Small factories that load trays, fix screws or dispense over a bench-sized area need a machine to carry a tool to any point above the work and lower it. They want a three-axis gantry that arrives complete and bolts to two level beams, with the work passing between and below them. M6 screws come up through the beams. It runs inside a guard in a dry, clean hall, and must be greased without being opened.

The customer's cabinet holds three 220 V servo drives of up to 400 W, for motors with a 60 mm flange (pilot 50 mm, four M5 on a 70 mm circle, shaft 14 x 30 mm). Its cables end in nine keyed M12 plugs and an earth wire. The load must stay up when power fails.

The maker builds linear axes to order and has its own machining shop. No single tool may cost more than 3,000 euros, and fitters may not match parts to each other by hand.

| Need | Target or limit |
|---|---|
| Yearly volume | 200 |
| Working box, depth x width x height | at least 350 x 350 x 130 mm |
| Payload | 10 kg, centre up to 60 mm from the tool face |
| Speed, depth / width / height | at least 900 / 450 / 200 mm/s |
| Time to full speed in depth | at most 0.25 s |
| Repeatability at the tool | ±0.02 mm |
| Clear opening between the feet | at least 500 mm |
| Space swept, width x depth x height | at most 1,050 x 1,100 x 500 mm |
| Mass without cabinet | at most 50 kg |
| Manufacturing cost without cabinet | at most 4,500 euros |

## Design

**What has to be moved, and how hard**

I call the depth axis X, the width axis Y and the height axis Z. X carries the whole bridge, with Y and Z on it. I estimate 22 kg for the bridge with the Y body, 8.5 kg for the Z unit and 10 kg of payload, so about 40 kg. Y moves 18.5 kg and Z moves 11 kg. The worst place for X is with Y at its far end, because the load then sits furthest from the drive. Z must hold its load without power.

**One driven foot and one that follows**

A motor on each foot would keep the bridge square, but it needs a fourth drive, and the cabinet has three. A cross shaft needs a second drive train in the left foot. The cost aim therefore settles on one wide driven module on the right and a slim passive rail on the left, 650 mm apart.

The price is a yawing moment. Emergency braking at 21 m/s² gives (22 kg x 0.30 m + 18.5 kg x 0.547 m) x 21 = 350 N m. The X blocks stand 66 mm apart along two rails, so each pair takes 350 / 0.066 = 5,300 N, or 2,650 N a block against a rating of 11.4 kN. The blocks can take that. How far the left end lags has to be measured.

**Screws instead of belts**

A toothed belt on a pulley that moves 100 mm a turn gives 2,000π x 1.27 N m x 0.9 / 100 = 72 N. That accelerates 40 kg at 1.8 m/s² and takes half a second to reach speed, so every move would lean on the motor's short peak torque. A reducer would cure this, but it adds cost and backlash to the belt's stretch.

A 16 mm ball screw of 20 mm lead gives 359 N from the same 400 W motor, or 9 m/s². At 3,000 rpm it moves at 1,000 mm/s. Its thread is 585 mm long. With a core of about 13 mm, one end fixed and the other supported, its safe speed is 15.1 x 10⁷ x 13 / 585² = 5,700 rpm.

Y needs half the speed, so its lead is 10 mm and its thrust 718 N. Z has a lead of 5 mm and a 200 W motor: 723 N against a weight of 108 N. The weight turns the screw back with only 108 x 5 / 2,000π = 0.09 N m, and the motor's spring brake holds 1.3 N m. The X and Y nuts are preloaded. On Z the weight keeps a plain nut's play closed.

**Keeping the height under 500 mm**

If the whole Z body rose and fell, the machine would grow from 447 to 597 mm. So the body stays on the Y carriage and its own carriage moves the tool. The lower cap then hangs 1 mm above the level of the beams at all times, which suits work that lies below them.

Y travels between the feet. They stand 550 mm apart and the adapter plate is 120 mm wide, which leaves 430 mm. I use 410 mm and keep about 10 mm at each side.

**A bridge that does not sag**

A 15 mm plate alone, 130 mm wide, would sink 0.4 mm under the Y load at mid-span. A backing 140 mm high and 30 mm thick stands on it and cuts this to about 0.003 mm, even with its pockets. The pockets, 18 mm deep, take 585 x 102 x 18 mm³ of aluminium away, or 2.9 kg of moving mass. Three gussets brace the backing and carry the Y cable tray.

The payload hangs about 208 mm ahead of the Y rails. With the Z unit this makes 30 N m, or 440 N on each rail at 68 mm spacing. Two blocks share it, each rated 4.61 kN. On Z the payload puts 98 x 120 / 35 = 336 N on two blocks rated 2.84 kN each.

**Modules closed enough for a clean hall**

A sealing strip wears and needs guide rollers. I use a rigid cover with an open slot along each side, through which the carriage's wings rise with at least 1.5 mm above and below. Fine dust can enter, which a clean hall allows. The slots also let a grease nozzle reach the small rails of Y and Z. The size 15 blocks and all three nuts have nipples that are reached with the covers on.

**Bearings that need no matching**

Each screw has two angular contact bearings at the motor end and a ball bearing that floats at the other. The fixed pair is 16 mm wide and its seat 15.4 mm deep, so the retainer always clamps the rings and never the housing. Y and Z share one housing and one tail seat. The clamping coupling is rated 7.5 N m against a peak of 3.8 N m.

**Stops and braking room**

A limit sensor trips 1 mm past the range. X then has 24 mm before its buffers. Stopping from 1 m/s in that length takes 40 x 20.8 = 833 N, and the motor's peak gives 1,074 N. The difference has to slow the rotor and screw as well; their share and the drive's delay must be worked out before release. The support's buffers are met 3 to 4 mm later, so a stall is taken in line with the screw.

**Processes for 200 a year**

- **Bases, covers, carriages and backing:** extruded 6063. The dies should fit the tool limit; rail seats, bores, notches, pockets and holes are machined.
- **Housings, tail seats and plates:** milled 6061, as they need close bores or flat faces.
- **End caps of the modules:** nylon powder printing, because a mould would break the tool limit.
- **Trays, brackets, flags and socket panel:** laser-cut steel, bent where needed.
- **Retainers and spacers:** laser-cut and turned steel.

Motors, screws, guides, bearings, sensors and chains are bought.

**Cables**

One chain lies beside X and bends at the front. The other runs behind the backing. At the front of the stroke the X chain rolls off its tray onto the right beam, so that beam must reach forward to the module's front end. To carry the socket panel too it must be about 245 mm wide and 905 mm long, and the tray and panel need six M5 threads in it. The buyer has still to agree to this. All cables for the cabinet end at one panel with nine sockets. Separate wires earth the trays and brackets.

**Assembly and service**

Each screw is built up on the bench with its nut, carriage and both seats, then lowered onto the guide blocks. Dowels place Y and Z. On the backing and the Y base, whose dowels stand far apart, one sits in a slot, so their distance need not match. The support is tightened last, after the bridge has been run along it.

**Check against the brief**

- **Working box:** met, 400 x 410 x 150 mm.
- **Payload:** met at rest by the guide and thrust figures above; the guides' load in an emergency stop and the bridge's twist are to be tested.
- **Speed:** met, 1,000 / 500 / 250 mm/s at 3,000 rpm.
- **Time to full speed:** 0.11 s before friction and rotating inertia; to be tested.
- **Repeatability:** to be tested, worst with Y at the far left.
- **Clear opening:** met, 550 mm.
- **Space swept:** met, about 914 x 985 x 447 mm, with the bends of both chains fully out and the sockets included.
- **Mass:** estimated at 42 to 47 kg; to be weighed.
- **Load held without power:** met, 1.3 N m against 0.09 N m.
- **Greasing with covers on:** met, though Y and Z rails need a nozzle through the slots.
- **Fixing to the beams:** met for both feet, with ten and eight M6 threads from below; open for the tray and panel.
- **Motors:** met, 400, 400 and 200 W, on plates and couplings for the stated flange and shaft.
- **Cabinet connections:** nine M12 sockets and an earth screw match in number; the plugs' keys and pins are to be confirmed by the buyer.
- **No parts matched by hand:** not shown yet; the bearing pair stands proud of its seat, and dowels far apart have a slot, but nothing adjusts the nut's height to the screw's. The tolerances of rails, blocks, carriage and seats must be added up first.
- **Tool cost and cost aim:** not costed; each die and the whole parts list need prices before release. The single driven foot, shared seats, small dies and printed caps serve them.

design.py (build123d, millimetres) builds the pieces and their assembly, and ends with product, the parts list, where each made piece names the folder of its shop programs. Its other words: bodies: what moves as one, the first standing still; joins: how the copies of a body hold; joints: a tree, each at 0 in the pose drawn; loops: pins that close a linkage; couples: gears, screws, belts and cables; cables: drawn only; order: each copy with the way it comes from, and how far; show: about six seconds of the product at work; stands: false if it is held, hung or bolted down; mounted: what a wall, door or bench holds; tube: a soft hose that may be pinched shut; carries: the load of its use; yearly: how many are made in a year; spec: the ratings, loads, sizes and flows of such a product; drives: what moves each axis; tools: tool points with their payload; unit: two parts of one bought reducer or screw. Part 1 of 3:

FILE: design.py
"""Three-axis gantry of semi-enclosed ball screw modules, with a passive support rail and two cable chains."""

import math
from collections import defaultdict, namedtuple
from types import SimpleNamespace as Sizes

from build123d import *


# ---------------------------------------------------------------- sizes
# A module's pieces share one frame: x across, y along the base from its cap end, z up from its underside.
FLOOR = 8  # milled floor, on which rails and seats stand
LEDGE = 10  # top of the rails' shoulders
WALL_H = 45
AXIS_H = 39  # screw and motor
CROWN = 70  # top of the cover
WING_H = 73  # mounting face of the carriage
ARM_LOW, ARM_TOP = 46.5, 56  # the carriage where it passes through the side slots
DECK = 60  # top of the carriage under the cover
BOSS_LOW, BOSS_W = 19, 44  # keel round the ball nut, level with the lower flat of its flange
NOTCH_W = 49  # takes the nut's flange and the housing's nose
PAD_H = 63  # where the cover lies on the seats
LIP_LOW = 57.5  # lower edge of the cover
COVER_T, COVER_GAP = 2.2, 0.5  # the gap at each sawn end
LIP_R = 0.5  # the die rounds the edges of the cover's lips
RIB_PITCH, RIB_R, RIB_DEEP = 2.8, 0.8, 0.45
DUCT_W, DUCT_LOW, DUCT_TOP, DUCT_MOUTH, OUTLET_D = 7, 3.4, 6.8, 3.2, 12  # duct in the floor, whose lips keep the limit sensors' leads in
SLOT_H, SLOT_MOUTH, SLOT_LIP, SLOT_ROOM, SLOT_DEEP = 30, 3.4, 1.2, 5.9, 3.7  # T-slot for DIN 562 M3 nuts
END_SCREW_H = (4, 40.5)
PLATE_T = 12  # motor plate
PLATE_SCREW_X, PLATE_LOW_X = 30, 38  # its screws into the housing and into the floor
BASE_SCREW_X = 17
SIDE_HOLE_X, SIDE_HOLES, SCALLOP_D = 47.5, range(85, 600, 97), 10  # spare mounting holes under the side slots of Y, each with a scallop in the wall
SHOULDER_Y, NOSE_W = 70, 46
RETAINER_GAP = 0.6  # the retainer stands off the nose, so that it clamps the outer rings of the narrowest pair too; its screws are tightened crosswise to 1 N m
HOUSING_L = SHOULDER_Y - RETAINER_GAP
CHAMBER_L, CHAMBER_W, CHAMBER_LOW, CHAMBER_R = 50, 39, 22, 7.5  # room for the coupling, and for a KM1 socket on the lock nut
SPIGOT_L, SPIGOT_PLAY = 4, 0.04
SHOULDER_D = 23  # behind the fixed bearings' outer rings
RETAINER_W, RETAINER_T, RETAINER_R, RETAINER_PITCH = 44, 4, 4, 31
SPACER_D, SPACER_BORE, SPACER_L = 17, 12.1, 5
FOOT_H = 21.5  # under the heads of the seats' screws
TAIL_SCREW_SET, SEAT_DOWEL_X = 4, 12
# Past each end of its range X runs free for 25, Y for 5 and Z for 3 before it meets its buffers: room to brake from full speed once a limit has tripped.
# The support's buffers are met 3 to 4 after those of X: a stall is taken in line with the screw, and a crash on both legs of the bridge.
LIMIT_BEYOND, LIMIT_GAP = 1, 1  # a limit sensor trips this far past the range; the inductive ones lie this far under the keel
BUFFER, LONG_BUFFER, SUPPORT_BUFFER, BUFFER_STUD, RECESS_W = (14, 10), (20, 25), (12, 12), 6, 16  # diameter and length, on Y and Z, on X and on the support
POST_L, SUPPORT_POST_L, POST_FLATS = 45, 30, 7  # posts under the rear buffers: on Y they stop the Z module short of the X base, on the support they match X
LEAD_IN, RING_EDGE = 0.5, 0.3

# Ball screw 16 with ends turned for a 12 mm fixed and a 10 mm floating bearing, nut to DIN 69051 form B
SCREW_D, JOURNAL_D, JOURNAL_L, LOCK_THREAD_L, DRIVE_D, DRIVE_L, TAIL_D, TAIL_L = 16, 12, 28, 9, 10, 11, 10, 11
TAIL_KEY, TAIL_KEY_DEEP = 5, 6  # hexagon socket by which the screw is held while its lock nut is tightened
LOCK_NUT_D, LOCK_NUT_T, LOCK_NUT_SLOT = 22, 5.4, (3, 2)  # diameter and slots of DIN 981 KM1
NUT_D, FLANGE_D, FLANGE_T, FLANGE_FLATS, NUT_PCD = 28, 48, 10, 40, 38
NUT_ROOM, SCREW_WAY = 2, 18  # beyond the nut's end in its seat; bore round the screw
FLANGE_TOP = AXIS_H + FLANGE_FLATS / 2
GREASE_H, GREASE_DUCT, GREASE_DUCT_L, ELBOW_SET = 52, 5, 48.5, 50  # duct from the nipple on a wing into the hole of an elbow on the deck
ELBOW_FLATS, ELBOW_H, ELBOW_STUD, BARB_H, BARB_L, TUBE_D, TUBE_BORE = 8, 6.5, 4, 3.5, 5, 4, 2.5  # grease line from there to the nut
FIXED_D, FLOATING_D, BEARING_W = 28, 26, 8  # bearings 7001 and 6000
FIXED_SEAT = 2 * BEARING_W - RETAINER_GAP
COUPLING_D, HUB_L, JAW_L, SPIDER_BORE, CLAMP_X, CLAMP_SEAT = 30, 11, 13, 10.5, 10.5, 3  # both shafts end at the inner faces of their hubs
# Servo motor with the 60 mm flange: pilot 50, four M5 on a 70 circle, shaft 14 x 30
MOTOR_W, MOTOR_FLANGE_T, PILOT_D, PILOT_L, MOTOR_PCD, SHAFT_D, SHAFT_L = 60, 7, 50, 3, 70, 14, 30
MOTOR = Sizes(length=135, seam=103, power=89, encoder=118, torque=1.27, peak=3.8)  # 400 W
BRAKE_MOTOR = Sizes(length=101, seam=63, power=48, encoder=82, torque=0.64, peak=1.9)
PLUG_L = 24

# Profile rails and their blocks. shoulder: height of the carriage's datum edge; port: height of the M4 grease port in an end cap
# The miniature blocks have no port: their rails are greased with a nozzle through the side slots, with the cover on.
GUIDE_15 = Sizes(name="15", w=15, h=15, waist=11, pitch=60, screw=4, head=7.5, sink=5.3, bolt=16,
                 top=28, gap=4.3, block_w=34, block_l=61.4, steel_l=39.4, along=26, across=26, deep=5, grip=12, block_bolt=16, shoulder=3, port=20)
GUIDE_M15 = Sizes(name="miniature 15", w=15, h=10, waist=12.6, pitch=40, screw=3, head=6, sink=4.5, bolt=12,
                  top=16, gap=4, block_w=32, block_l=42.1, steel_l=26.7, along=20, across=25, deep=4, grip=16.6, block_bolt=20, shoulder=2, port=None)
GUIDE_M12 = Sizes(name="miniature 12", w=12, h=8, waist=10, pitch=25, screw=3, head=6, sink=4.5, bolt=10,
                  top=13, gap=3, block_w=27, block_l=34.7, steel_l=21.7, along=15, across=20, deep=3.5, grip=17, block_bolt=20, shoulder=2, port=None)
PORT_DEEP = 5

# Bearing housings and tail seats: X has its own, Y and Z share theirs
WIDE_SEATS = Sizes(name="Wide", w=98, head_w=98, top_w=78, head_l=25, fix_x=44, fix_y=(6.5, 18.5), head_buffer=(35.5, 47),
                   tail_t=30, tail_w=76, foot_x=44, tail_buffer=(25, 46), recess=0, cover_x=30, cover_y=18)
NARROW_SEATS = Sizes(name="Narrow", w=71, head_w=78, top_w=71, head_l=44, fix_x=29, fix_y=(18, 28), head_buffer=(32, 46),
                     tail_t=12, tail_w=55, foot_x=31.5, tail_buffer=(20.5, FOOT_H + RECESS_W / 2), recess=6, cover_x=24, cover_y=8)

# at: the carriage's front end as drawn; travel: from there; wing_screws, wing_dowel: from the carriage's middle
# grease: the nipple, from the carriage's front; duct: the limit sensors lie inside; foot_y: threads in the underside
X = Sizes(name="X", w=135, length=685, wall=6, cover_w=102, drop=5.5, smooth=None, end_x=44, cap_t=5, bulge=5,
          carriage=130, wing=7.5, wing_screws=(-52, -22, 52), wing_dowel=22, at=355, travel=(-275, 125), side=1, home=505, motor=MOTOR,
          guide=GUIDE_15, rails=(-43, 43), rail_y=40, rail_l=610, blocks=(32, 98), notch=54, seats=WIDE_SEATS, lead=20, nut_l=57,
          grease=8, aim=(-21, 21), duct=False, fix=6, fix_y=range(90, 600, 120), dowel_y=(150, 510), foot_x=56, foot_y=range(50, 660, 150))
Y = Sizes(name="Y", w=115, length=655, wall=6.5, cover_w=87, drop=4.5, smooth=32, end_x=40, cap_t=5, bulge=3,
          carriage=120, wing=7.5, wing_screws=(-52, -24, 24, 52), wing_dowel=0, at=148, travel=(-127, 283), side=-1, home=480, motor=MOTOR,
          guide=GUIDE_M15, rails=(-34, 34), rail_y=14, rail_l=560, blocks=(21.5, 68), notch=36, seats=NARROW_SEATS, lead=10, nut_l=57,
          grease=21.5, duct=True, fix=5, fix_y=(50, 130, 290, 420, 540), dowel_y=(90, 480))
Z = Sizes(name="Z", w=102, length=326, wall=6.5, cover_w=78, drop=4, smooth=24, end_x=38, cap_t=4, bulge=3,
          carriage=100, wing=7.5, wing_screws=(-40, -20, 20, 40), wing_dowel=0, at=124, travel=(-105, 45), side=1, home=170, motor=BRAKE_MOTOR,
          guide=GUIDE_M12, rails=(-30, 30), rail_y=14, rail_l=240, blocks=(17.5, 52.5), notch=36, seats=NARROW_SEATS, lead=5, nut_l=50,
          grease=17.5, duct=True, fix=5, fix_y=(40, 85, 225), dowel_y=(62, 170))
SUPPORT = Sizes(name="Support", w=65, length=640, wall_h=41, crown=64, pad=60, lip=53, cover_w=46, drop=2.5, cover_x=10, cover_y=7,
                carriage=125, wing=8, wing_screws=(-54.5, -24.5, 49.5), at=318, arm_low=42.5, deck=51,
                end_x=27, end_z=(10, 34), plate_t=5, buffer=(7.5, 43), panel=(3, 10, 0.4),
                guide=GUIDE_15, rails=(0,), rail_play=0.5, waist=20.5, rail_y=5, rail_l=610, blocks=(31, 94), boss_w=36, buffer_boss=(36, 2), cover_boss=(52, 12),
                aim=(-50,), duct=False, fix_x=16, fix_y=(50, 170, 290, 470, 590), foot_x=16, foot_y=range(20, 630, 200))

X_FRONT = 5  # front end of the X base
SUPPORT_X, SUPPORT_FRONT = -650, 47
BRIDGE_LEFT, BRIDGE_L, BRIDGE_W, BRIDGE_T = -692, 775, 130, 15
BRIDGE_R = 1  # breaks the plate's upright corners
BRIDGE_RIGHT, BRIDGE_FRONT, BRIDGE_TOP = BRIDGE_LEFT + BRIDGE_L, X_FRONT + X.at, WING_H + BRIDGE_T
BACKING_SET, BACKING_T, BACKING_H = 60, 30, 140
BACKING_FRONT = BRIDGE_FRONT + BACKING_SET
BACKING_REAR = BACKING_FRONT + BACKING_T
GROOVES, GROOVE_W, GROOVE_DEEP = (-47, -27, 27, 47), 3, 1.5  # in the backing, from the middle of Y
BACKING_SCREWS, BACKING_DOWELS = range(42, BRIDGE_L, 115), (100, 675)
POCKETS, POCKET_Z, POCKET_DEEP, POCKET_R = ((12, 77), (107, 367), (397, 657)), (26, 128), 18, 12
GUSSETS, GUSSET_T, GUSSET_FOOT, GUSSET_TOP = (92, 382, 672), 12, 38, 84
GUSSET_FOOT_SCREWS, GUSSET_BACK_SCREWS, GUSSET_TOP_SCREWS = (10, 28), (37, 72), (9, 78)
Y_LEFT, Y_ABOVE = -628, 82  # cap end of the Y base; its middle above the bridge
Y_MIDDLE = BRIDGE_TOP + Y_ABOVE
ADAPTER_W, ADAPTER_H, ADAPTER_T, ADAPTER_R, ADAPTER_LOW = 120, 305, 15, 8, 27
ADAPTER_REAR = BACKING_FRONT - WING_H
Z_MIDDLE, Z_LOW = Y_LEFT + Y.at + Y.carriage / 2, 8

FLAG_T, FLAG_W, FLAG_TOP, FLAG_LOW, FLAG_R, FLAG_SPACER, FLAG_SCREW = 2, 30, 65, 35, 2, 8, (10, 60)
SENSOR_EAR, SENSOR_PITCH = 3, 19
LEAD_X, LEAD_H = 1.8, 5.1  # the limit sensors' leads in their duct
BOX_L, BOX_W, BOX_H, BOX_PITCH, BOX_GLAND, PORT_PITCH = 40, 28, 13, 24, 5, 7  # sensor junction box; on the T-slot it stays under the top of the wall

LINK_PITCH, LINK_H, LINK_SIDE, LINK_BAR, LINK_PIN, LINK_SWING = 22, 35, 8, 3.5, 6, (-1, 30)
END_L, END_FLOOR, END_STUD, CHAIN_LIFT = 45, 3, 34, 0.4  # end links, whose soles stand proud of the chain
TONGUE_L, TONGUE_T, TONGUE_BAR, CABLE_ROOM = 6.5, 3, 4, 7.6  # strain relief of the end links
TRAY_T, TRAY_LIP, BRACKET_T = 1.5, 10, 4  # each is bent over a radius of one thickness
# start: the first pin that ever turns; end: the pin of the moving end; still, rolling: links before and after start
X_CHAIN = Sizes(name="X chain", inner=57, r=51, middle=126.5, tray=TRAY_T, start=242, end=418, still=12, rolling=24, studs=36)
Y_CHAIN = Sizes(name="Y chain", inner=38, r=58, middle=495, tray=192, start=-388, end=-460, still=19, rolling=24, studs=20)
X_TRAY_FRONT = 120  # ahead of the tray the lower run rolls out on the table that carries the bases
X_TRAY_W, X_TRAY_L, X_TRAY_HOLES = 83, 740, (465, 690)
RAMP, RAMP_EDGE, LIP_START = 15, 0.4, 8  # the front edge is ground to a ramp, whose slope runs on along the lips
RAMP_L = (TRAY_LIP - RAMP_EDGE) / math.tan(math.radians(RAMP))
PANEL_Y, PANEL_W, PANEL_H, PANEL_R, PANEL_FOOT, PANEL_SCREW = 910, 102, 110, 4, 45, (42, -30)
SOCKET_PITCH, SOCKET_MID, SOCKET_D, SOCKET_L, SOCKET_HOLE, STUD_HOLE = 32, 60, 16, 15, 16.2, 4  # M16 x 1.5 sockets, M4 clinch studs
Y_TRAY_W, Y_TRAY_LEFT, Y_TRAY_L, Y_TRAY_GAP, Y_TRAY_LIP = 88, -660, 740, 1, 20
X_BRACKET_FRONT, X_BRACKET_L, X_BRACKET_OUT, X_BRACKET_SCREWS = 428, 55, 82, (10, 35)
Y_BRACKET_X, Y_BRACKET_H, Y_BRACKET_L, Y_BRACKET_TIP, Y_BRACKET_FLANGE = -24, 63, 170, 20, 37
Y_BRACKET_SHELF, Y_BRACKET_SCREWS = (38, 44), ((-30, -36), (-30, -55))
LOOP_START, LOOP_SKEW, LOOP, LOOP_NEST = -403, 33, (-354, 450, 369), (6, 4, 7)  # the Z cables' loop beside the motor: its upper corner, and from cable to cable
LANE, CABLE_BEND = 9, 3.2  # the Z cables' pitch in the Y chain; fixed bends in diameters
EARTH_D, LUG_L, LUG_T, LUG_BARREL, WASHER_T = 3.5, 11.8, 0.8, 4, 0.5  # earth wires of 2.5 mm2 and their M4 ring lugs
TIE_L, TIE_H, TIE_W, TIE_T, TIE_HEAD = 22.5, 8.4, 3.6, 1.2, (6.4, 4.6, 6.2)
Z_LANES, RISER_TIE_L, RISER_TIE_Z = (-19.5, -12, -4.5), 31.5, 180  # the Z cables in the X chain, and their tie where they rise to the Y chain

PITCH = {3: 0.5, 4: 0.7, 5: 0.8, 6: 1}  # ISO metric coarse
CLEAR = {3: 3.4, 4: 4.5, 5: 5.5, 6: 6.6}  # ISO 273 medium
COUNTERBORE = {3: 6, 4: 7.5, 5: 9.5, 6: 11}
COUNTERSINK = {4: 9}  # ISO 10642
CAP_HEAD = {3: (5.5, 2.5), 4: (7, 3), 5: (8.5, 4), 6: (10, 5)}  # ISO 4762: head, key
BUTTON_HEAD = {3: (5.7, 2), 4: (7.6, 2.5), 5: (9.5, 3)}  # ISO 7380: head, key

UP, DOWN, LEFT, RIGHT, FRONT, REAR = (0, 0, 1), (0, 0, -1), (-1, 0, 0), (1, 0, 0), (0, -1, 0), (0, 1, 0)
STAND = (Align.CENTER, Align.CENTER, Align.MIN)
HANG = (Align.CENTER, Align.CENTER, Align.MAX)
AHEAD = (Align.CENTER, Align.MAX, Align.MIN)
CORNER = (Align.MIN, Align.MIN, Align.MIN)
BOTH = (-1, 1)

# ---------------------------------------------------------------- common features
# kind: tap, clear, countersunk, ream or slot; way: where the mouth faces; depth: of thread or hole; sink: depth of the counterbore; along: the way of a slot
Holes = namedtuple("Holes", "kind size way points depth through sink along", defaults=(False, 0, None))
PRESS, SLIP = 0.02, 0.03  # a dowel's hole is under size in the piece that keeps it, and over size in the other
DOWEL_SLOT_L = 7  # of two dowels far apart, one stands in a slot that points at the other: it sets the angle and leaves their distance free


def facing(point, way):
    return Plane(point, z_dir=way).location


def drilled_depth(holes):
    return holes.depth + (0 if holes.through else 3 * PITCH[holes.size])


def slot_mouths(holes):
    with BuildSketch(*[Plane(point, holes.along, holes.way) for point in holes.points], mode=Mode.PRIVATE) as face:
        SlotOverall(DOWEL_SLOT_L, holes.size)
    return face.sketch


def slot_and_hole(dowels):
    """The first of a pair of dowel holes as a slot."""
    first, second = dowels.points
    return {"dowel slot": dowels._replace(kind="slot", points=[first], along=Vector(second) - Vector(first)), "dowel": dowels._replace(points=[second])}


def drill(table):
    """Cuts each pattern of the table from the part that is being built."""
    for holes in table.values():
        if holes.kind == "slot":
            extrude(slot_mouths(holes), amount=-holes.depth, mode=Mode.SUBTRACT)
            continue
        with Locations(*[facing(point, holes.way) for point in holes.points]):
            bore = holes.size if holes.kind in ("tap", "ream") else CLEAR[holes.size]
            Cylinder(bore / 2, holes.depth, align=HANG, mode=Mode.SUBTRACT)
            if holes.kind == "tap" and not holes.through:
                Cylinder((holes.size - PITCH[holes.size]) / 2, drilled_depth(holes), align=HANG, mode=Mode.SUBTRACT)
            if holes.kind == "ream" and not holes.through:
                Cylinder((round(holes.size) - 0.2) / 2, holes.depth + 1, align=HANG, mode=Mode.SUBTRACT)
            if holes.kind == "countersunk":
                Cone(0, COUNTERSINK[holes.size] / 2, COUNTERSINK[holes.size] / 2, align=HANG, mode=Mode.SUBTRACT)
            if holes.sink:
                Cylinder(COUNTERBORE[holes.size] / 2, holes.sink, align=HANG, mode=Mode.SUBTRACT)


def outline(corners):
    """A face through the corners (x, y) or (x, y, radius)."""
    if sum(a[0] * b[1] - b[0] * a[1] for a, b in zip(corners, corners[1:] + corners[:1])) < 0:
        corners = corners[::-1]
    with BuildSketch(mode=Mode.PRIVATE) as face:
        Polygon(*[corner[:2] for corner in corners], align=None)
        for x, y, radius in (corner for corner in corners if len(corner) == 3):
            fillet(face.vertices().sort_by_distance((x, y, 0))[0], radius)
    return face.sketch


def symmetric(half):
    return half + [(-x, *rest) for x, *rest in reversed(half)]


def crown_at(m, x, crown=CROWN):
    """Height of a cover's arched top."""
    radius = (m.cover_w**2 / 4 + m.drop**2) / (2 * m.drop)
    return crown - radius + math.sqrt(radius**2 - x**2)


def arch(m, low, inset=0, radius=0, crown=CROWN):
    """All that lies under a cover's top, down to low, and inset from its top and sides."""
    half = m.cover_w / 2 - inset
    eaves = crown_at(m, half, crown) - inset
    with BuildSketch(mode=Mode.PRIVATE) as face:
        with BuildLine():
            Polyline((-half, eaves), (-half, low), (half, low), (half, eaves))
            ThreePointArc((half, eaves), (0, crown - inset), (-half, eaves))
        make_face()
        if radius:
            fillet(face.vertices().group_by(Axis.Y)[-1], radius)
    return face.sketch


def end_outline(m, wall_h=WALL_H, crown=CROWN):
    """Base and cover as one outline."""
    with BuildSketch(mode=Mode.PRIVATE) as face:
        Rectangle(m.w, wall_h, align=(Align.CENTER, Align.MIN))
        fillet(face.vertices(), 1)
        add(arch(m, wall_h - 5, radius=2.5, crown=crown))
        fillet([face.vertices().sort_by_distance((s * m.cover_w / 2, wall_h, 0))[0] for s in BOTH], 3.2)
    return face.sketch


def on_diagonals(circle):
    side = circle / 2 * math.cos(math.radians(45))
    return [(a * side, b * side) for a in BOTH for b in BOTH]


def rail_stations(m):
    count = int((m.rail_l - 12) // m.guide.pitch) + 1
    return [m.rail_l / 2 + (k - (count - 1) / 2) * m.guide.pitch for k in range(count)]


def end_screws(m, y, low_x):
    return [(s * x, y, z) for s in BOTH for x, z in zip((low_x, (m.w - m.wall) / 2), END_SCREW_H)]


def base_screws(m):
    return [(s * BASE_SCREW_X, y) for y in m.fix_y for s in BOTH]


def base_dowels(m):
    return [(s * BASE_SCREW_X, y) for s, y in zip(BOTH, m.dowel_y)]


def foot_holes(m):
    """The closed gantry is bolted down from below, with screws that enter 9 at most."""
    return Holes("tap", 6, DOWN, [(s * m.foot_x, y, 0) for y in m.foot_y for s in BOTH], LEDGE, True)


def wing_points(m, stations):
    """Across the module, and along it from the carriage's middle."""
    return [(s * (m.w - m.wing) / 2, y) for s in BOTH for y in stations]


def shoulder_x(m):
    return max(m.rails) + m.guide.w / 2


def limit_stations(m):
    """Inside, the front sensor sees the keel's front edge and the rear one the nut's flange; outside, both see the flag."""
    first, last = (0, m.carriage - m.notch + FLANGE_T) if m.duct else ((m.carriage + s * FLAG_W) / 2 for s in BOTH)
    return m.at + m.travel[0] + first - LIMIT_BEYOND, m.at + m.travel[1] + last + LIMIT_BEYOND


def thread_length(m):
    return m.length - SHOULDER_Y - m.seats.tail_t


# ---------------------------------------------------------------- bases
def base_section(m):
    side, inner = m.w / 2, m.w / 2 - m.wall
    slot = [(side, -SLOT_MOUTH / 2), (side - SLOT_LIP, -SLOT_MOUTH / 2), (side - SLOT_LIP, -SLOT_ROOM / 2), (side - SLOT_DEEP, -SLOT_ROOM / 2)]
    slot = [(x, SLOT_H + z) for x, z in slot] + [(x, SLOT_H - z) for x, z in reversed(slot)]
    lines = [corner for z in (9, 18) for corner in ((side, z - 1), (side - 0.8, z), (side, z + 1))]
    duct = [(DUCT_MOUTH / 2, FLOOR), (DUCT_MOUTH / 2, DUCT_TOP, 0.5), (DUCT_W / 2, DUCT_TOP, 1), (DUCT_W / 2, DUCT_LOW, 1)] if m.duct else []
    return outline(symmetric([(side, 0, 1), *lines, *slot, (side, WALL_H, 1), (inner, WALL_H, 1), (inner, LEDGE, 0.5), (shoulder_x(m), LEDGE), (shoulder_x(m), FLOOR), *duct]))


def base_holes(m):
    housing, tail = housing_holes(m.seats), tail_seat_holes(m.seats)
    table = {
        "rails": Holes("tap", m.guide.screw, UP, [(x, m.rail_y + y, FLOOR) for x in m.rails for y in rail_stations(m)], FLOOR, True),
        "tail seat": Holes("tap", 4, UP, [(x, y, FLOOR) for x, y, _ in tail["feet"].points], FLOOR, True),
        "housing": Holes("tap", 4, UP, [(x, m.length + y, FLOOR) for x, y, _ in housing["feet"].points], FLOOR, True),
        "seat dowels": Holes("ream", 4 - PRESS, UP, tail["dowels"].points + [(x, m.length + y, z) for x, y, z in housing["dowels"].points], FLOOR, True),
        "mounting": Holes("clear", m.fix, UP, [(x, y, FLOOR) for x, y in base_screws(m)], FLOOR, True, 3),
        "cap": Holes("tap", 3, FRONT, end_screws(m, 0, m.end_x), 8),
        "motor plate": Holes("tap", 3, REAR, end_screws(m, m.length, PLATE_LOW_X), 9.5),
        "dowels": Holes("ream", 5 + SLIP, UP, [(x, y, FLOOR) for x, y in base_dowels(m)], FLOOR, True),
    }
    if m.duct:
        table["limit sensors"] = Holes("tap", 3, UP, [(s * SENSOR_PITCH / 2, y, FLOOR) for y in limit_stations(m) for s in BOTH], FLOOR, True)
    if m is X:
        table["feet"] = foot_holes(m)
    if m is Y:
        table |= slot_and_hole(table.pop("dowels"))  # the round hole is the one nearer the fixed bearing
        table["side mounting"] = Holes("clear", 5, UP, [(s * SIDE_HOLE_X, y, LEDGE) for s in BOTH for y in SIDE_HOLES], LEDGE, True, 5)
    return table


def extruded(section, length, holes):
    with BuildPart() as bar:
        with BuildSketch(Plane.XZ):
            add(section)
        extrude(amount=-length)
        drill(holes)
    return bar.part


def module_base(m):
    with BuildPart() as part:
        add(extruded(base_section(m), m.length, base_holes(m)))
        if m.duct:
            with Locations(*[(0, y, FLOOR) for y in limit_stations(m)]):  # lets the limit sensors' outlets into the duct
                Cylinder(OUTLET_D / 2, FLOOR - DUCT_LOW, align=HANG, mode=Mode.SUBTRACT)
        if m is Y:
            with Locations(*base_holes(m)["side mounting"].points):
                Cylinder(SCALLOP_D / 2, WALL_H, align=STAND, mode=Mode.SUBTRACT)
    return part.part


def make_x_base():
    return module_base(X)


def make_y_base():
    return module_base(Y)


def make_z_base():
    return module_base(Z)


def support_section():
    m = SUPPORT
    side, boss, web = m.w / 2, m.end_x - 4.5, m.w / 2 - 5
    return outline(symmetric([(side, 0, 1), (side, m.wall_h, 1), (boss, m.wall_h, 1), (boss, m.end_z[1] - 4, 1), (web, m.end_z[1] - 7, 1),
                              (web, m.end_z[0] + 7, 1), (boss, m.end_z[0] + 4, 1), (boss, LEDGE, 0.5), (shoulder_x(m) + m.rail_play, LEDGE), (shoulder_x(m) + m.rail_play, FLOOR)]))


def support_end_screws(y):
    return [(s * SUPPORT.end_x, y, z) for s in BOTH for z in SUPPORT.end_z]


def support_base_holes():
    m = SUPPORT
    return {
        "rails": Holes("tap", m.guide.screw, UP, [(0, m.rail_y + y, FLOOR) for y in rail_stations(m)], FLOOR, True),
        "mounting": Holes("clear", 6, UP, [(s * m.fix_x, y, LEDGE) for y in m.fix_y for s in BOTH], LEDGE, True, 5),
        "feet": foot_holes(m),  # no dowels: the support finds its line as the bridge is run along it, and is tightened then
        "front plate": Holes("tap", 4, FRONT, support_end_screws(0), 9),
        "rear plate": Holes("tap", 4, REAR, support_end_screws(m.length), 9),
    }


def make_support_base():
    return extruded(support_section(), SUPPORT.length, support_base_holes())


# ---------------------------------------------------------------- covers
def cover_section(m):
    with BuildSketch(mode=Mode.PRIVATE) as face:
        add(arch(m, LIP_LOW, radius=2.5))
        add(arch(m, LIP_LOW, COVER_T, 0.6), mode=Mode.SUBTRACT)
        fillet(face.vertices().group_by(Axis.Y)[0], LIP_R)
        for s in BOTH:  # pads under the screws
            x = m.seats.cover_x
            add(outline([(s * (x - 4), PAD_H), (s * (x + 4), PAD_H), (s * (x + 6), crown_at(m, x + 6) - 1.5), (s * (x - 7), crown_at(m, x - 7) - 1.5)]))
        if m.smooth:
            flutes = [m.smooth / 2 + k * RIB_PITCH for k in range(int((m.cover_w - m.smooth - 7) / 2 / RIB_PITCH) + 1)]
            with Locations(*[(s * x, crown_at(m, x) + RIB_R - RIB_DEEP) for x in flutes for s in BOTH]):
                Circle(RIB_R, mode=Mode.SUBTRACT)
    return face.sketch


def support_cover_section():
    m = SUPPORT
    with BuildSketch(mode=Mode.PRIVATE) as face:
        add(arch(m, m.lip, radius=2.5, crown=m.crown))
        inner = m.cover_w / 2 - COVER_T
        add(outline(symmetric([(inner, m.lip), (inner, m.pad, 2.5)])), mode=Mode.SUBTRACT)
        fillet(face.vertices().group_by(Axis.Y)[0], LIP_R)
    return face.sketch


def cover_length(m):
    return m.length - 2 * COVER_GAP


def cover_holes(m):
    """The screws sit on spot faces in the arched top."""
    seats, size, crown = (m, 3, m.crown) if m is SUPPORT else (m.seats, 4, CROWN)
    spot = round(crown_at(m, seats.cover_x + size, crown) - 0.6, 1)
    points = [(s * seats.cover_x, y - COVER_GAP, spot) for y in (seats.cover_y, m.length - seats.cover_y) for s in BOTH]
    return {"screws": Holes("clear", size, UP, points, spot - (m.pad if m is SUPPORT else PAD_H), True)}


def cover(m, section):
    holes = cover_holes(m)
    with BuildPart() as part:
        add(extruded(section, cover_length(m), holes))
        with Locations(*holes["screws"].points):
            Cylinder(holes["screws"].size + 0.25, 4, align=STAND, mode=Mode.SUBTRACT)
    return part.part


def make_x_cover():
    return cover(X, cover_section(X))


def make_y_cover():
    return cover(Y, cover_section(Y))


def make_z_cover():
    return cover(Z, cover_section(Z))


def make_support_cover():
    return cover(SUPPORT, support_cover_section())


# ---------------------------------------------------------------- carriages (y = 0 at their front end)
def datum_x(m):
    """The milled shoulder against which the blocks of one rail are pressed; those of the other rail float until they are tightened."""
    return max(m.rails) - m.guide.block_w / 2


def keel_x(m):
    """Side of the nut's boss, where it hangs down between the guide blocks."""
    return min(BOSS_W / 2, datum_x(m) - 0.5)


def carriage_section(m):
    side, inner, sole, keel = m.w / 2, m.w / 2 - m.wing, FLOOR + m.guide.top, keel_x(m)
    edge = sole - m.guide.shoulder
    step = [(keel, BOSS_LOW), (keel, edge)] if edge > BOSS_LOW else []
    table = symmetric([(inner, sole), (inner, ARM_LOW, 0.5), (side, ARM_LOW, 1), (side, WING_H), (inner, WING_H),
                       (inner, ARM_TOP), (m.cover_w / 2 - 4, ARM_TOP, 1), (m.cover_w / 2 - 7, DECK, 1)])
    return outline([*step, (datum_x(m), edge), (datum_x(m), sole), *table, (-keel, sole), (-keel, BOSS_LOW)])


def block_screws(m, x, z):
    return [(s * x, y + k * m.guide.along / 2, z) for s in BOTH for y in m.blocks for k in BOTH]


def block_holes(m, x, top):
    depth = top - FLOOR - m.guide.top
    return Holes("clear", m.guide.screw, UP, block_screws(m, x, top), depth, True, depth - m.guide.grip)


def carriage_holes(m):
    middle, rail = m.carriage / 2, max(m.rails)
    return {
        "inner blocks": block_holes(m, rail - m.guide.across / 2, DECK),
        "outer blocks": block_holes(m, rail + m.guide.across / 2, ARM_TOP),
        "wings": Holes("tap", 5, UP, [(x, middle + y, WING_H) for x, y in wing_points(m, m.wing_screws)], 12),
        "dowels": Holes("ream", 5 if m is Z else 5 - PRESS, UP, [(x, middle + y, WING_H) for x, y in wing_points(m, [m.wing_dowel])], 8),
        "nut": Holes("tap", 5, REAR, [(x, m.carriage - m.notch, AXIS_H + z) for x, z in on_diagonals(NUT_PCD)], 12),
        "flag": Holes("tap", 3, (m.side, 0, 0), [(m.side * m.w / 2, middle + s * FLAG_SCREW[0], FLAG_SCREW[1]) for s in BOTH], m.wing, True),
        "nipple": Holes("tap", 6, (m.side, 0, 0), [(m.side * m.w / 2, m.grease, GREASE_H)], 7.5),
        "elbow": Holes("tap", 6, UP, [(m.side * (m.w / 2 - ELBOW_SET), m.grease, DECK)], 6, sink=DECK - FLANGE_TOP),
    }


def nut_seat(m):
    return m.nut_l - FLANGE_T + NUT_ROOM


def carriage(m):
    with BuildPart() as part:
        add(extruded(carriage_section(m), m.carriage, {}))
        with Locations((0, m.carriage, 0)):
            Box(NOTCH_W, m.notch, WING_H, align=AHEAD, mode=Mode.SUBTRACT)
        with Locations(facing((0, m.carriage - m.notch, AXIS_H), REAR)):  # H7, which centres the ball nut
            Cylinder(NUT_D / 2, nut_seat(m), align=HANG, mode=Mode.SUBTRACT)
            Cylinder(SCREW_WAY / 2, m.carriage, align=HANG, mode=Mode.SUBTRACT)
            Cone(NUT_D / 2, NUT_D / 2 + LEAD_IN, LEAD_IN, align=HANG, mode=Mode.SUBTRACT)
        with Locations(facing(carriage_holes(m)["nipple"].points[0], (m.side, 0, 0))):
            Cylinder(GREASE_DUCT / 2, GREASE_DUCT_L, align=HANG, mode=Mode.SUBTRACT)
        drill(carriage_holes(m))
    return part.part


def make_x_carriage():
    return carriage(X)


def make_y_carriage():
    return carriage(Y)


def make_z_carriage():
    return carriage(Z)


def support_carriage_section():
    m = SUPPORT
    side, inner, sole = m.w / 2, m.w / 2 - m.wing, FLOOR + m.guide.top
    return outline(symmetric([(m.waist, sole), (m.waist, m.arm_low, 0.5), (side - 5, m.arm_low, 1), (side, m.arm_low + 7, 1), (side, WING_H), (inner, WING_H), (inner, m.deck, 1)]))


def support_carriage_holes():
    m = SUPPORT
    return {
        "blocks": block_holes(m, m.guide.across / 2, m.deck),
        "wings": Holes("tap", 5, UP, [(x, m.carriage / 2 + y, WING_H) for x, y in wing_points(m, m.wing_screws)], 12),
    }


def make_support_carriage():
    return extruded(support_carriage_section(), SUPPORT.carriage, support_carriage_holes())


# ---------------------------------------------------------------- the screws' seats
def housing_plan(seats):
    """Seen from above, with y = 0 at the base's motor end."""
    return outline(symmetric([(NOSE_W / 2, -HOUSING_L), (NOSE_W / 2, -seats.head_l), (seats.head_w / 2, -seats.head_l), (seats.head_w / 2, 0)]))


def housing_holes(seats):
    return {
        "feet": Holes("clear", 4, UP, [(s * seats.fix_x, -y, PAD_H) for s in BOTH for y in seats.fix_y], PAD_H - FLOOR, True, PAD_H - FOOT_H),
        "dowels": Holes("ream", 4 + SLIP, DOWN, [(s * SEAT_DOWEL_X, -SHOULDER_Y + 12, FLOOR) for s in BOTH], 7),
        "cover": Holes("tap", 4, UP, [(s * seats.cover_x, -seats.cover_y, PAD_H) for s in BOTH], 9.5),
        "retainer": Holes("tap", 4, FRONT, [(x, -HOUSING_L, AXIS_H + z) for x, z, _ in retainer_holes()["screws"].points], 9.5),
        "buffers": Holes("tap", 4, FRONT, [(s * seats.head_buffer[0], -seats.head_l, seats.head_buffer[1]) for s in BOTH], 7.5),
        "motor plate": Holes("tap", 4, REAR, [(s * PLATE_SCREW_X, 0, AXIS_H - 8) for s in BOTH], 10),
    }


def housing(seats):
    with BuildPart() as part:
        with BuildSketch(Plane.XY.offset(FLOOR)):
            add(housing_plan(seats))
        extrude(amount=PAD_H - FLOOR)
        if seats.head_w > seats.w:  # the head overhangs the rails' shoulders
            with Locations(*[(s * seats.head_w / 2, 0, LEDGE + 1) for s in BOTH]):
                Box(seats.head_w - seats.w, 2 * HOUSING_L, LEDGE, align=HANG, mode=Mode.SUBTRACT)
        with Locations(*[(s * seats.head_w / 2, 0, ARM_TOP) for s in BOTH]):  # room for the cover's lips
            Box(seats.head_w - seats.top_w, 2 * HOUSING_L, PAD_H, align=STAND, mode=Mode.SUBTRACT)
        with Locations(facing((0, 0, AXIS_H), REAR)):  # spigot for the motor plate
            Cylinder((PILOT_D - SPIGOT_PLAY) / 2, SPIGOT_L, align=STAND)
        chamfer(part.edges().sort_by(Axis.Y)[-1], LEAD_IN)
        with BuildSketch(Plane.XY.offset(CHAMBER_LOW)):
            RectangleRounded(CHAMBER_W, 2 * CHAMBER_L, CHAMBER_R)
        extrude(amount=PAD_H, mode=Mode.SUBTRACT)
        with Locations(facing((0, -HOUSING_L, AXIS_H), FRONT)):  # H7 for two bearings 7001, back to back
            Cylinder(FIXED_D / 2, FIXED_SEAT, align=HANG, mode=Mode.SUBTRACT)
            Cylinder(SHOULDER_D / 2, HOUSING_L / 2, align=HANG, mode=Mode.SUBTRACT)
            Cone(FIXED_D / 2, FIXED_D / 2 + LEAD_IN, LEAD_IN, align=HANG, mode=Mode.SUBTRACT)
        drill(housing_holes(seats))
    return part.part


def make_wide_bearing_housing():
    return housing(WIDE_SEATS)


def make_narrow_bearing_housing():
    return housing(NARROW_SEATS)


def tail_seat_holes(seats):
    (x, z), back = seats.tail_buffer, seats.tail_t - seats.recess
    return {
        "feet": Holes("clear", 4, UP, [(s * seats.foot_x, seats.tail_t - TAIL_SCREW_SET, FOOT_H) for s in BOTH], FOOT_H - FLOOR, True),
        "dowels": Holes("ream", 4 + SLIP, DOWN, [(s * SEAT_DOWEL_X, seats.tail_t / 2, FLOOR) for s in BOTH], 7),
        "cover": Holes("tap", 4, UP, [(s * seats.cover_x, seats.cover_y, PAD_H) for s in BOTH], 9.5),
        "buffers": Holes("tap", 4, REAR, [(s * x, back, z) for s in BOTH], back if seats.recess else 7.5, bool(seats.recess)),
    }


def buffer_recesses(seats):
    """Open to the sides, so that the buffers can bulge."""
    x, z = seats.tail_buffer
    with BuildSketch(mode=Mode.PRIVATE) as face:
        with Locations(*[(s * (x + RECESS_W / 2), z) for s in BOTH]):
            SlotCenterToCenter(RECESS_W, RECESS_W)
    return face.sketch


def tail_seat(seats):
    with BuildPart() as part:
        with BuildSketch(Plane.XZ):
            add(outline(symmetric([(seats.w / 2, FLOOR), (seats.w / 2, FOOT_H), (seats.tail_w / 2, FOOT_H), (seats.tail_w / 2, PAD_H)])))
        extrude(amount=-seats.tail_t)
        if seats.recess:
            with BuildSketch(Plane.XZ.offset(-seats.tail_t)):
                add(buffer_recesses(seats))
            extrude(amount=seats.recess, mode=Mode.SUBTRACT)
        with Locations(facing((0, seats.tail_t, AXIS_H), REAR)):  # H7, in which the bearing 6000 floats
            Cylinder(FLOATING_D / 2, seats.tail_t, align=HANG, mode=Mode.SUBTRACT)
            Cone(FLOATING_D / 2, FLOATING_D / 2 + LEAD_IN, LEAD_IN, align=HANG, mode=Mode.SUBTRACT)
        drill(tail_seat_holes(seats))
    return part.part


def make_wide_tail_seat():
    return tail_seat(WIDE_SEATS)


def make_narrow_tail_seat():
    return tail_seat(NARROW_SEATS)


def retainer_holes():
    return {"screws": Holes("countersunk", 4, UP, [(a * RETAINER_PITCH / 2, b * RETAINER_PITCH / 2, RETAINER_T) for a in BOTH for b in BOTH], RETAINER_T, True)}


def make_bearing_retainer():
    with BuildPart() as part:
        with BuildSketch():
            RectangleRounded(RETAINER_W, RETAINER_W, RETAINER_R)
            Circle(SHOULDER_D / 2, mode=Mode.SUBTRACT)
        extrude(amount=RETAINER_T)
        drill(retainer_holes())
    return part.part


def ring(bore, outside, width, edge=RING_EDGE):
    with BuildPart() as part:
        with BuildSketch():
            Circle(outside / 2)
            Circle(bore / 2, mode=Mode.SUBTRACT)
        extrude(amount=width)
        chamfer(part.edges().filter_by(GeomType.CIRCLE), edge)
    return part.part


def make_bearing_spacer():
    return ring(SPACER_BORE, SPACER_D, SPACER_L)


# ---------------------------------------------------------------- end plates and caps
def motor_plate_holes(m):
    return {
        "base": Holes("clear", 3, REAR, end_screws(m, PLATE_T, PLATE_LOW_X), PLATE_T, True),
        "housing": Holes("clear", 4, REAR, [(x, PLATE_T, z) for x, _, z in housing_holes(m.seats)["motor plate"].points], PLATE_T, True, 4.5),
        "motor": Holes("tap", 5, REAR, [(x, PLATE_T, AXIS_H + z) for x, z in on_diagonals(MOTOR_PCD)], PLATE_T, True),
        **({"earth": Holes("tap", 4, REAR, [(41, PLATE_T, 50)], 6)} if m is X else {}),
    }


def lead_slot():  # way out for the limit sensors' leads
    return outline(symmetric([(DUCT_W / 2 + 1.5, LEAD_H + s * 3, 2.8) for s in BOTH]))


def motor_plate(m):
    with BuildPart() as part:
        with BuildSketch(Plane.XZ):
            add(end_outline(m))
            with Locations((0, AXIS_H)):  # H7 for the motor's pilot and the housing's spigot
                Circle(PILOT_D / 2, mode=Mode.SUBTRACT)
            if m.duct:
                add(lead_slot(), mode=Mode.SUBTRACT)
        extrude(amount=-PLATE_T)
        chamfer(part.edges().filter_by(GeomType.CIRCLE).filter_by(lambda e: abs(e.radius - PILOT_D / 2) < 0.01), LEAD_IN)
        drill(motor_plate_holes(m))
    return part.part


def make_x_motor_plate():
    return motor_plate(X)


def make_y_motor_plate():
    return motor_plate(Y)


def make_z_motor_plate():
    return motor_plate(Z)


def cap_holes(m):
    return {"screws": Holes("clear", 3, FRONT, end_screws(m, -m.cap_t, m.end_x), m.cap_t, True)}


def cap(m):
    """A flange with the base's outline, and a rounded boss with the cover's."""
    chin, sag, half = 11, 5, m.cover_w / 2
    with BuildPart() as part:
        with BuildSketch(Plane.XZ) as boss:
            with BuildLine():
                Line((half, chin), (half, CROWN - m.drop))
                ThreePointArc((half, CROWN - m.drop), (0, CROWN), (-half, CROWN - m.drop))
                Line((-half, CROWN - m.drop), (-half, chin))
                ThreePointArc((-half, chin), (0, chin - sag), (half, chin))
            make_face()
            fillet(boss.vertices(), 3)
        extrude(amount=m.cap_t + m.bulge)
        fillet(part.faces().sort_by(Axis.Y)[0].edges(), 2.5)
        with BuildSketch(Plane.XZ):
            RectangleRounded(m.w, WALL_H, 1, align=(Align.CENTER, Align.MIN))
        extrude(amount=m.cap_t)
        with BuildSketch(Plane.XZ):  # hollow behind the boss
            add(arch(m, chin + 3, 3, 2))
        extrude(amount=m.cap_t + m.bulge - 3, mode=Mode.SUBTRACT)
        with Locations(*[facing(point, FRONT) for point in cap_holes(m)["screws"].points]):  # room for the heads
            Cylinder(3.5, m.bulge, align=STAND, mode=Mode.SUBTRACT)
        drill(cap_holes(m))
    return part.part


def make_x_cap():
    return cap(X)


def make_y_cap():
    return cap(Y)


def make_z_cap():
    return cap(Z)


def support_plate_holes():
    m = SUPPORT
    return {
        "base": Holes("clear", 4, FRONT, support_end_screws(-m.plate_t), m.plate_t, True),
        "buffers": Holes("tap", 4, REAR, [(s * m.buffer[0], m.buffer_boss[1], m.buffer[1]) for s in BOTH], m.buffer_boss[1] + m.plate_t, True),
        "cover": Holes("tap", 3, UP, [(s * m.cover_x, m.cover_y, m.pad) for s in BOTH], m.pad - m.cover_boss[0], True),
    }


def support_panel():
    """Its top follows the plate's arch."""
    inset, low, _ = SUPPORT.panel
    with BuildSketch(mode=Mode.PRIVATE) as face:
        add(arch(SUPPORT, low, inset, crown=SUPPORT.crown))
        fillet(face.vertices(), 3.5)
    return face.sketch


def support_boss(low):
    return outline(symmetric([(SUPPORT.boss_w / 2, low, 2), (SUPPORT.boss_w / 2, SUPPORT.pad, 2)]))


def make_support_end_plate():
    m = SUPPORT
    with BuildPart() as part:
        with BuildSketch(Plane.XZ):
            add(end_outline(m, m.wall_h, m.crown))
        extrude(amount=m.plate_t)
        for low, high in (m.buffer_boss, m.cover_boss):
            with BuildSketch(Plane.XZ):
                add(support_boss(low))
            extrude(amount=-high)
        with BuildSketch(Plane.XZ.offset(m.plate_t)):
            add(support_panel())
        extrude(amount=-m.panel[2], mode=Mode.SUBTRACT)
        drill(support_plate_holes())
    return part.part


# ---------------------------------------------------------------- bridge (plate and backing: origins at the lower left front corner)
def bridge_holes():
    on_x = lambda stations, z: [(x - BRIDGE_LEFT, X.carriage / 2 + y, z) for x, y in wing_points(X, stations)]
    on_support = [(SUPPORT_X + x - BRIDGE_LEFT, X.carriage / 2 + y, BRIDGE_T) for x, y in wing_points(SUPPORT, X.wing_screws)]
    return {
        "carriages": Holes("clear", 5, UP, on_x(X.wing_screws, BRIDGE_T) + on_support, BRIDGE_T, True, 5),
        "dowels": Holes("ream", 5 + SLIP, DOWN, on_x([X.wing_dowel], 0), BRIDGE_T, True),
        "backing": Holes("clear", 6, DOWN, [(x, BACKING_SET + BACKING_T / 2, 0) for x in BACKING_SCREWS], BRIDGE_T, True, 7),
        "backing dowels": Holes("ream", 5 - PRESS, DOWN, [(x, BACKING_SET + BACKING_T / 2, 0) for x in BACKING_DOWELS], BRIDGE_T, True),
        "gussets": Holes("clear", 5, DOWN, [(x, BACKING_SET + BACKING_T + y, 0) for x in GUSSETS for y in GUSSET_FOOT_SCREWS], BRIDGE_T, True, 5),
        "chain bracket": Holes("tap", 5, RIGHT, [(BRIDGE_L, X_BRACKET_FRONT - BRIDGE_FRONT + y, BRIDGE_T / 2) for y in X_BRACKET_SCREWS], 9.5),
        "spare": Holes("tap", 5, LEFT, [(0, 37, BRIDGE_T / 2)], 5),
    }


def make_bridge_plate():
    with BuildPart() as part:
        Box(BRIDGE_L, BRIDGE_W, BRIDGE_T, align=CORNER)
        fillet(part.edges().filter_by(Axis.Z), BRIDGE_R)
        drill(bridge_holes())
    return part.part


def backing_section():
    grooves = [corner for z in reversed(GROOVES) for corner in ((0, Y_ABOVE + z + GROOVE_W / 2), (GROOVE_DEEP, Y_ABOVE + z + GROOVE_W / 2),
                                                                (GROOVE_DEEP, Y_ABOVE + z - GROOVE_W / 2), (0, Y_ABOVE + z - GROOVE_W / 2))]
    return outline([(0, 0), (BACKING_T, 0), (BACKING_T, BACKING_H, 1), (0, BACKING_H), *grooves])


def backing_holes():
    on_face = lambda points: [(Y_LEFT - BRIDGE_LEFT + y, 0, Y_ABOVE - x) for x, y in points]
    return {
        "bridge": Holes("tap", 6, DOWN, [(x, BACKING_T / 2, 0) for x in BACKING_SCREWS], 14),
        **slot_and_hole(Holes("ream", 5 + SLIP, DOWN, [(x, BACKING_T / 2, 0) for x in BACKING_DOWELS], 9)),
        "module": Holes("tap", 5, FRONT, on_face(base_screws(Y)), BACKING_T - POCKET_DEEP, True),
        "module dowels": Holes("ream", 5 - PRESS, FRONT, on_face(base_dowels(Y)), BACKING_T - POCKET_DEEP, True),
        "gussets": Holes("clear", 5, FRONT, [(x, 0, z) for x in GUSSETS for z in GUSSET_BACK_SCREWS], BACKING_T, True, 20),
        "junction box": Holes("tap", 3, REAR, [(Y_BOX[0] - BRIDGE_LEFT + s * BOX_PITCH / 2, BACKING_T, Y_BOX[2] - BRIDGE_TOP) for s in BOTH], 8.5),
        "earth": Holes("tap", 4, REAR, [(Y_BOX[0] - BRIDGE_LEFT, BACKING_T, z) for z in (17, 33, 50)], 6),
        "tray earth": Holes("tap", 4, REAR, [(BRIDGE_L - 12, BACKING_T, BACKING_H - 12)], 6),
    }


def backing_pockets():
    low, high = POCKET_Z
    return [outline([(a, low, POCKET_R), (b, low, POCKET_R), (b, high, POCKET_R), (a, high, POCKET_R)]) for a, b in POCKETS]


def make_backing():
    with BuildPart() as part:
        with BuildSketch(Plane.YZ):
            add(backing_section())
        extrude(amount=BRIDGE_L)
        with BuildSketch(Plane.XZ.offset(-BACKING_T)):
            add(backing_pockets())
        extrude(amount=POCKET_DEEP, mode=Mode.SUBTRACT)
        drill(backing_holes())
    return part.part


GUSSET_H = Y_CHAIN.tray - TRAY_T - BRIDGE_TOP


def gusset_outline():
    return outline([(0, 0), (GUSSET_FOOT, 0), (GUSSET_FOOT, 20, 10), (GUSSET_TOP, GUSSET_H - 18, 5), (GUSSET_TOP, GUSSET_H), (0, GUSSET_H)])


def gusset_holes():
    return {
        "bridge": Holes("tap", 5, DOWN, [(0, y, 0) for y in GUSSET_FOOT_SCREWS], 12),
        "backing": Holes("tap", 5, FRONT, [(0, 0, z) for z in GUSSET_BACK_SCREWS], 12),
        "tray": Holes("tap", 4, UP, [(0, y, GUSSET_H) for y in GUSSET_TOP_SCREWS], 8),
    }


def make_gusset():  # braces the backing and carries the Y chain's tray
    with BuildPart() as part:
        with BuildSketch(Plane.YZ):
            add(gusset_outline())
        extrude(amount=GUSSET_T / 2, both=True)
        drill(gusset_holes())
    return part.part


def adapter_outline():
    return outline(symmetric([(ADAPTER_W / 2, 0, ADAPTER_R), (ADAPTER_W / 2, ADAPTER_H, ADAPTER_R)]))

def adapter_holes():
    """The origin is the middle of the rear face's lower edge."""
    on_wings = lambda stations: [(y, -ADAPTER_T, Y_MIDDLE - ADAPTER_LOW - x) for x, y in wing_points(Y, stations)]
    on_base = lambda points: [(x, -ADAPTER_T, Z_LOW - ADAPTER_LOW + y) for x, y in points]
    return {
        "carriage": Holes("clear", 5, FRONT, on_wings(Y.wing_screws), ADAPTER_T, True, 9),
        "dowels": Holes("ream", 5 + SLIP, FRONT, on_wings([Y.wing_dowel]), ADAPTER_T, True),
        "module": Holes("tap", 5, FRONT, on_base(base_screws(Z)), ADAPTER_T, True),
        "module dowels": Holes("ream", 5 - PRESS, FRONT, on_base(base_dowels(Z)), ADAPTER_T, True),
        "chain bracket": Holes("tap", 4, FRONT, [(Y_BRACKET_X + x, -ADAPTER_T, shelf(Y_CHAIN) - ADAPTER_LOW + z) for x, z in Y_BRACKET_SCREWS], ADAPTER_T, True),
        "junction box": Holes("tap", 3, REAR, [(Z_BOX[0] - Z_MIDDLE, 0, Z_BOX[2] - ADAPTER_LOW + s * BOX_PITCH / 2) for s in BOTH], 8.5),
        "earth": Holes("tap", 4, REAR, [(35, 0, 269)], 6),
        "bracket earth": Holes("tap", 4, REAR, [(35, 0, 222)], 6),
    }


def make_adapter():
    with BuildPart() as part:
        with BuildSketch(Plane.XZ):
            add(adapter_outline())
        extrude(amount=ADAPTER_T)
        drill(adapter_holes())
    return part.part


X_BOX = (X.w / 2, 665, SLOT_H)  # the junction boxes' seats
Y_BOX = (40, BACKING_REAR, Y_MIDDLE - 3)
Z_BOX = (Z_MIDDLE + 5, ADAPTER_REAR, 280)


# ---------------------------------------------------------------- sheet metal
def shelf(chain):
    """Height of the bracket under a chain's moving end."""
    return chain.tray + 2 * chain.r


def flag_outline():
    return outline(symmetric([(FLAG_W / 2, FLAG_LOW, FLAG_R), (FLAG_W / 2, FLAG_TOP, FLAG_R)]))


def flag_screws():
    return [(s * FLAG_SCREW[0], FLAG_SCREW[1]) for s in BOTH]


def make_sensor_flag():
    """A blade on two spacers; x = 0 on the wing's outer face."""
    with BuildPart() as part:
        with BuildSketch(Plane.YZ.offset(FLAG_SPACER)):
            add(flag_outline())
            with Locations(*flag_screws()):
                Circle(CLEAR[3] / 2, mode=Mode.SUBTRACT)
        extrude(amount=FLAG_T)
    return part.part


def angle(a, b, t):
    """Section of a sheet angle with its outer corner at the origin and legs to x = a and y = b."""
    tx, ty = math.copysign(t, a), math.copysign(t, b)
    return outline([(0, 0, 2 * t), (a, 0), (a, ty), (tx, ty, t), (tx, b), (0, b)])


def fixed_pin(chain):
    return chain.start + chain.still * LINK_PITCH


def x_tray_studs():
    """Two for the chain, and one for the earth wire."""
    return [(s * X_CHAIN.studs / 2, fixed_pin(X_CHAIN) + END_STUD - X_TRAY_FRONT) for s in BOTH] + [(SOCKET_PITCH / 2, X_TRAY_L - 35)]


def x_tray_holes():
    """x, y and diameter: the studs, and M5 screws into the frame."""
    return [(*stud, STUD_HOLE) for stud in x_tray_studs()] + [(s * 28, y, CLEAR[5]) for y in X_TRAY_HOLES for s in BOTH]


def panel_sockets():
    """Columns X, Z, Y; rows encoder, power, sensors."""
    return [(a * SOCKET_PITCH, SOCKET_MID + b * SOCKET_PITCH) for b in (-1, 0, 1) for a in (-1, 0, 1)]


def panel_holes():
    half = SOCKET_PITCH / 2
    return {
        "frame": Holes("clear", 5, UP, [(s * PANEL_SCREW[0], PANEL_SCREW[1], BRACKET_T) for s in BOTH], BRACKET_T, True),
        "earth": Holes("tap", 4, FRONT, [(a * half, -BRACKET_T, SOCKET_MID + b * half) for a, b in ((-1, -1), (-1, 1), (1, -1))], BRACKET_T, True),
        "cabinet earth": Holes("tap", 4, REAR, [(half, 0, SOCKET_MID + half)], BRACKET_T, True),
    }


def make_socket_panel():  # y = 0 on its outer face
    with BuildPart() as part:
        with BuildSketch(Plane.YZ):
            add(angle(-PANEL_FOOT, PANEL_H, BRACKET_T))
        extrude(amount=PANEL_W / 2, both=True)
        fillet(part.edges().filter_by(Axis.Y).group_by(Axis.Z)[-1] + part.edges().filter_by(Axis.Z).group_by(Axis.Y)[0], PANEL_R)
        with BuildSketch(Plane.XZ):
            with Locations(*panel_sockets()):
                Circle(SOCKET_HOLE / 2)
        extrude(amount=BRACKET_T, mode=Mode.SUBTRACT)
        drill(panel_holes())
    return part.part


def make_x_chain_tray():  # its cut edges are broken 0.3
    t, half = TRAY_T, X_TRAY_W / 2
    with BuildPart() as part:
        with BuildSketch(Plane.XZ):
            add(outline(symmetric([(half, 0, 2 * t), (half, TRAY_LIP), (half - t, TRAY_LIP), (half - t, t, t)])))
        extrude(amount=-X_TRAY_L)
        with Locations(*[(s * half, 0, 0) for s in BOTH]):
            Box(6 * t, 2 * LIP_START, TRAY_LIP, align=STAND, mode=Mode.SUBTRACT)
        with BuildSketch(Plane.YZ):
            add(outline([(0, RAMP_EDGE), (RAMP_L, TRAY_LIP), (0, TRAY_LIP)]))
        extrude(amount=half, both=True, mode=Mode.SUBTRACT)
        for x, y, d in x_tray_holes():
            with Locations((x, y, 0)):
                Cylinder(d / 2, t, align=STAND, mode=Mode.SUBTRACT)
    return part.part


def y_tray_studs():
    """Two for the chain, and one for the earth wire."""
    return [(fixed_pin(Y_CHAIN) + END_STUD - Y_TRAY_LEFT, Y_CHAIN.middle - BACKING_REAR + s * Y_CHAIN.studs / 2) for s in BOTH] + [(Y_TRAY_L - 80, GUSSET_TOP_SCREWS[0])]


def y_tray_screws():
    return [(BRIDGE_LEFT + x - Y_TRAY_LEFT, y) for x in GUSSETS for y in GUSSET_TOP_SCREWS]


def y_tray_holes():
    return [(*stud, STUD_HOLE) for stud in y_tray_studs()] + [(*screw, CLEAR[4]) for screw in y_tray_screws()]


def make_y_chain_tray():  # its cut edges are broken 0.3
    with BuildPart() as part:
        with BuildSketch(Plane.YZ):
            with Locations((Y_TRAY_GAP + Y_TRAY_W, 0)):
                add(angle(-Y_TRAY_W, Y_TRAY_LIP, TRAY_T))
        extrude(amount=Y_TRAY_L)
        for x, y, d in y_tray_holes():
            with Locations((x, y, 0)):
                Cylinder(d / 2, TRAY_T, align=STAND, mode=Mode.SUBTRACT)
    return part.part


def x_bracket_studs():
    return [(X_CHAIN.middle - BRIDGE_RIGHT + s * X_CHAIN.studs / 2, X_CHAIN.end + END_STUD - X_BRACKET_FRONT) for s in BOTH]


def x_bracket_holes():
    return {
        "screws": Holes("clear", 5, RIGHT, [(BRACKET_T, y, WING_H + BRIDGE_T / 2 - shelf(X_CHAIN)) for y in X_BRACKET_SCREWS], BRACKET_T, True),
        "earth": Holes("tap", 4, UP, [(24, X_BRACKET_L - 7, 0)], BRACKET_T, True),
    }


def make_x_chain_bracket():  # z = 0 on top of the shelf
    with BuildPart() as part:
        with BuildSketch(Plane.XZ):
            add(angle(X_BRACKET_OUT, WING_H - shelf(X_CHAIN), BRACKET_T))
        extrude(amount=-X_BRACKET_L)
        with Locations(*x_bracket_studs()):
            Cylinder(STUD_HOLE / 2, BRACKET_T, align=HANG, mode=Mode.SUBTRACT)
        drill(x_bracket_holes())
    return part.part


def y_bracket_studs():
    return [(Y_CHAIN.end + END_STUD - Z_MIDDLE - Y_BRACKET_X, Y_CHAIN.middle - ADAPTER_REAR + s * Y_CHAIN.studs / 2) for s in BOTH]


def y_bracket_holes():
    return {
        "screws": Holes("clear", 4, REAR, [(x, BRACKET_T, z) for x, z in Y_BRACKET_SCREWS], BRACKET_T, True),
        "earth": Holes("tap", 4, RIGHT, [(BRACKET_T, 60, -38)], BRACKET_T, True),
    }


def y_bracket_web():
    """The flat between the two bends, as y and z."""
    edge = 2 * BRACKET_T
    return [(edge, -edge), (edge, -Y_BRACKET_H), (20, -Y_BRACKET_H), (Y_BRACKET_L - Y_BRACKET_SHELF[1], -Y_BRACKET_TIP), (Y_BRACKET_L, -Y_BRACKET_TIP), (Y_BRACKET_L, -edge)]


def make_y_chain_bracket():
    """A tapered web with a flange on the adapter and a shelf under the chain; z = 0 on top of the shelf."""
    t = BRACKET_T
    with BuildPart() as part:
        with BuildSketch(Plane.YZ):
            add(outline(y_bracket_web()))
        extrude(amount=t)
        with BuildSketch(Plane.XY.offset(-Y_BRACKET_H)):
            with Locations((t, 0)):
                add(angle(-Y_BRACKET_FLANGE - t, 3 * t, t))
        extrude(amount=Y_BRACKET_H - 2 * t)
        with BuildSketch(Plane.XZ.offset(-Y_BRACKET_L)):
            add(angle(Y_BRACKET_SHELF[0], -3 * t, t))
        extrude(amount=Y_BRACKET_SHELF[1])
        with Locations(*y_bracket_studs()):
            Cylinder(STUD_HOLE / 2, t, align=HANG, mode=Mode.SUBTRACT)
        drill(y_bracket_holes())
    return part.part


# ---------------------------------------------------------------- bought: guides, screws, bearings, couplings
def rail_section(g, play=0):
    w, n, h = g.w / 2 + play, g.waist / 2 + play, g.h
    return outline(symmetric([(w, -play), (w, 0.45 * h), (n, 0.58 * h), (n, 0.68 * h), (w, 0.8 * h), (w, 0.95 * h + play), (w - 0.05 * h, h + play)]))


def make_rail(m):
    g = m.guide
    with BuildPart() as part:
        add(extruded(rail_section(g), m.rail_l, {}))
        with Locations(*[(0, y, g.h) for y in rail_stations(m)]):
            CounterBoreHole(g.screw / 2 + 0.25, g.head / 2, g.sink)
    return part.part


def block_threads(g):
    return [(a * g.across / 2, b * g.along / 2, g.top) for a in BOTH for b in BOTH]
